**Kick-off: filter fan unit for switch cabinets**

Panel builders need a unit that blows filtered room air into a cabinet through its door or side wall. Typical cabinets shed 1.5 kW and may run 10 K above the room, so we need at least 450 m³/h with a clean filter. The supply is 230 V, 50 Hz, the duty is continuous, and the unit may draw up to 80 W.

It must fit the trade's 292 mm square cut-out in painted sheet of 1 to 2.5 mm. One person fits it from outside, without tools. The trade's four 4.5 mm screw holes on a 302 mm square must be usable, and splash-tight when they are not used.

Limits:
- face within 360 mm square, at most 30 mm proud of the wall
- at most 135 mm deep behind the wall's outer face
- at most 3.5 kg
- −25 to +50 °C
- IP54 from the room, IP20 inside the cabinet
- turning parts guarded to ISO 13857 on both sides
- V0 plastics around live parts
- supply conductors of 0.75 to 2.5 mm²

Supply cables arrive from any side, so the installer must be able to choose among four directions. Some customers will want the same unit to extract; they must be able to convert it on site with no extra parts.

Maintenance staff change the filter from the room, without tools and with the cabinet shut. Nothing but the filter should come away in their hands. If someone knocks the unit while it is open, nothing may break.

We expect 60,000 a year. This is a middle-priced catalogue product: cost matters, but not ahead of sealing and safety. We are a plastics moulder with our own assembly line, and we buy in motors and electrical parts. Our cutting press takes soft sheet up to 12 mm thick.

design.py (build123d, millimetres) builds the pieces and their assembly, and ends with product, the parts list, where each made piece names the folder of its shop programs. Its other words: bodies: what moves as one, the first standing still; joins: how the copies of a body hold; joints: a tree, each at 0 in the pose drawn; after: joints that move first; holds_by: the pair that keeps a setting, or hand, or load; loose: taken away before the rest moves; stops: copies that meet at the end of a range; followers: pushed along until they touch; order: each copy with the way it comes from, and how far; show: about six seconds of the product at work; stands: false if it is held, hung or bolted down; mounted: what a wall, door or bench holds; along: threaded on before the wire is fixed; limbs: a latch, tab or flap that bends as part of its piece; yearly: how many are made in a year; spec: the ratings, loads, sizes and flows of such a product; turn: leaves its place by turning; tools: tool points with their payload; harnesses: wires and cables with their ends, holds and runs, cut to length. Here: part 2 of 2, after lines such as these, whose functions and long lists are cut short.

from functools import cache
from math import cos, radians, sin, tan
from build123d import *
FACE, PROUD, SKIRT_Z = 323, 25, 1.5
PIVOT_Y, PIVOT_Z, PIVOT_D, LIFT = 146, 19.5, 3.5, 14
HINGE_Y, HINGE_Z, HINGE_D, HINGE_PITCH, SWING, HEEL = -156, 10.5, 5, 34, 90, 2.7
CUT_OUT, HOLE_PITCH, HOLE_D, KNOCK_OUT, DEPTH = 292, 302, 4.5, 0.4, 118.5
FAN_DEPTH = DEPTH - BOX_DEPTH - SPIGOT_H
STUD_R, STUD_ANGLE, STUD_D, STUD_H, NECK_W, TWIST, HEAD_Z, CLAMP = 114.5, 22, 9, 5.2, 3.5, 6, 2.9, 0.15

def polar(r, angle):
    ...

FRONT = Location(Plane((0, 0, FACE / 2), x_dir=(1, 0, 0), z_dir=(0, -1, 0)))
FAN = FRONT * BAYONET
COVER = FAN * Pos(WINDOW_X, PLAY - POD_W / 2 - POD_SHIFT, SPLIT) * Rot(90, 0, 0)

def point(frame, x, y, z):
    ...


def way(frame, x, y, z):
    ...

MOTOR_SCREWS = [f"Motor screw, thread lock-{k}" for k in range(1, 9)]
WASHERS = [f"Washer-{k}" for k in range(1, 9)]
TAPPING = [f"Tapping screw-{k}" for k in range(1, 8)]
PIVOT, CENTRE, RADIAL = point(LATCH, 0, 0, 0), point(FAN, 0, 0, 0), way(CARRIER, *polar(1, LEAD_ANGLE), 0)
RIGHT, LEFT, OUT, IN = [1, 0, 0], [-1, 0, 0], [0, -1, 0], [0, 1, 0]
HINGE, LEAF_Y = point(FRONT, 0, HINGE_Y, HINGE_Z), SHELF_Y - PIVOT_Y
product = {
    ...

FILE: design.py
    "order": [
        {"put": ["Filter box-1"]},
        {"put": ["Seal-1"], "from": IN, "travel": 50},
        {"group": "fan", "steps": [
            {"put": ["Motor carrier-1"]},
            {"put": ["Terminal block-1", "Capacitor-1"], "from": OUT, "travel": 45},
            {"put": TAPPING[4:], "from": OUT, "travel": 50},
            {"group": "drive", "steps": [  # balanced as a unit
                {"put": ["Motor stator-1", "Motor rotor-1"]},
                {"group": "wheel", "steps": [{"put": ["Impeller-1"]}, {"put": ["Impeller shroud-1"], "from": OUT, "travel": 40}]},
                {"put": ["@wheel"], "from": OUT, "travel": 55},
                {"put": WASHERS[4:], "from": OUT, "travel": 20},
                {"put": MOTOR_SCREWS[4:], "from": OUT, "travel": 20}]},
            {"put": ["@drive"], "from": OUT, "travel": 45},
            {"put": WASHERS[:4], "from": IN, "travel": 20},
            {"put": MOTOR_SCREWS[:4], "from": IN, "travel": 20},
            {"put": ["Inlet half-1"], "from": OUT, "travel": 65},
            {"put": TAPPING[:4], "from": IN, "travel": 55}]},
        {"put": ["@fan"], "turn": {"at": CENTRE, "axis": IN, "angle": TWIST}, "from": IN, "travel": 15},
        {"put": ["Terminal cover-1"], "from": way(COVER, 0, 0, 1), "travel": 30},
        {"put": ["Filter mat-1"], "from": OUT, "travel": 25},
        {"put": ["Grille-1"], "turn": {"at": HINGE, "axis": RIGHT, "angle": SWING}, "from": [0, 0, -1], "travel": 20},
        {"put": ["Latch-1"], "turn": {"at": PIVOT, "axis": LEFT, "angle": LIFT - 4}, "from": OUT, "travel": 25},
    ],
    "show": [{"move": {"lift": LIFT}, "seconds": 0.4}, {"move": {"swing": SWING}, "seconds": 1}, {"move": {"change": 120}, "seconds": 0.7},
             {"move": {"change": 0}, "seconds": 0.7}, {"move": {"swing": 0}, "seconds": 1}, {"move": {"lift": 0}, "seconds": 0.2},
             {"move": {"spin": 1440}, "seconds": 2.5, "steady": True}],
    "stands": False,
    "mounted": ["Filter box-1"],
    "spec": {"size": [FACE, PROUD + DEPTH, FACE], "grams": 3000, "volts": 230, "amps": 0.37, "hz": 50, "watts": 70, "watts_lost": 45, "ka": 1.5,
             "cooling": "forced air", "ip": "IP54", "rpm": 2600, "celsius": [-30, 55],  # IP54 from the room, IP20 inside the cabinet
             "flows": [{"of": "air", "bar": 0.002, "in": point(FRONT, 20, 4, PROUD - 2), "out": point(FAN, *polar(86, 82), FAN_DEPTH)}],
             "mates": [["Filter box-1", f"holes {HOLE_PITCH}"], ["Filter box-1", f"wall opening {CUT_OUT} square"]],
             "swap": {"pull": OUT, "grip": "Filter mat-1", "release": "lift", "live": False, "tools": False}},
}
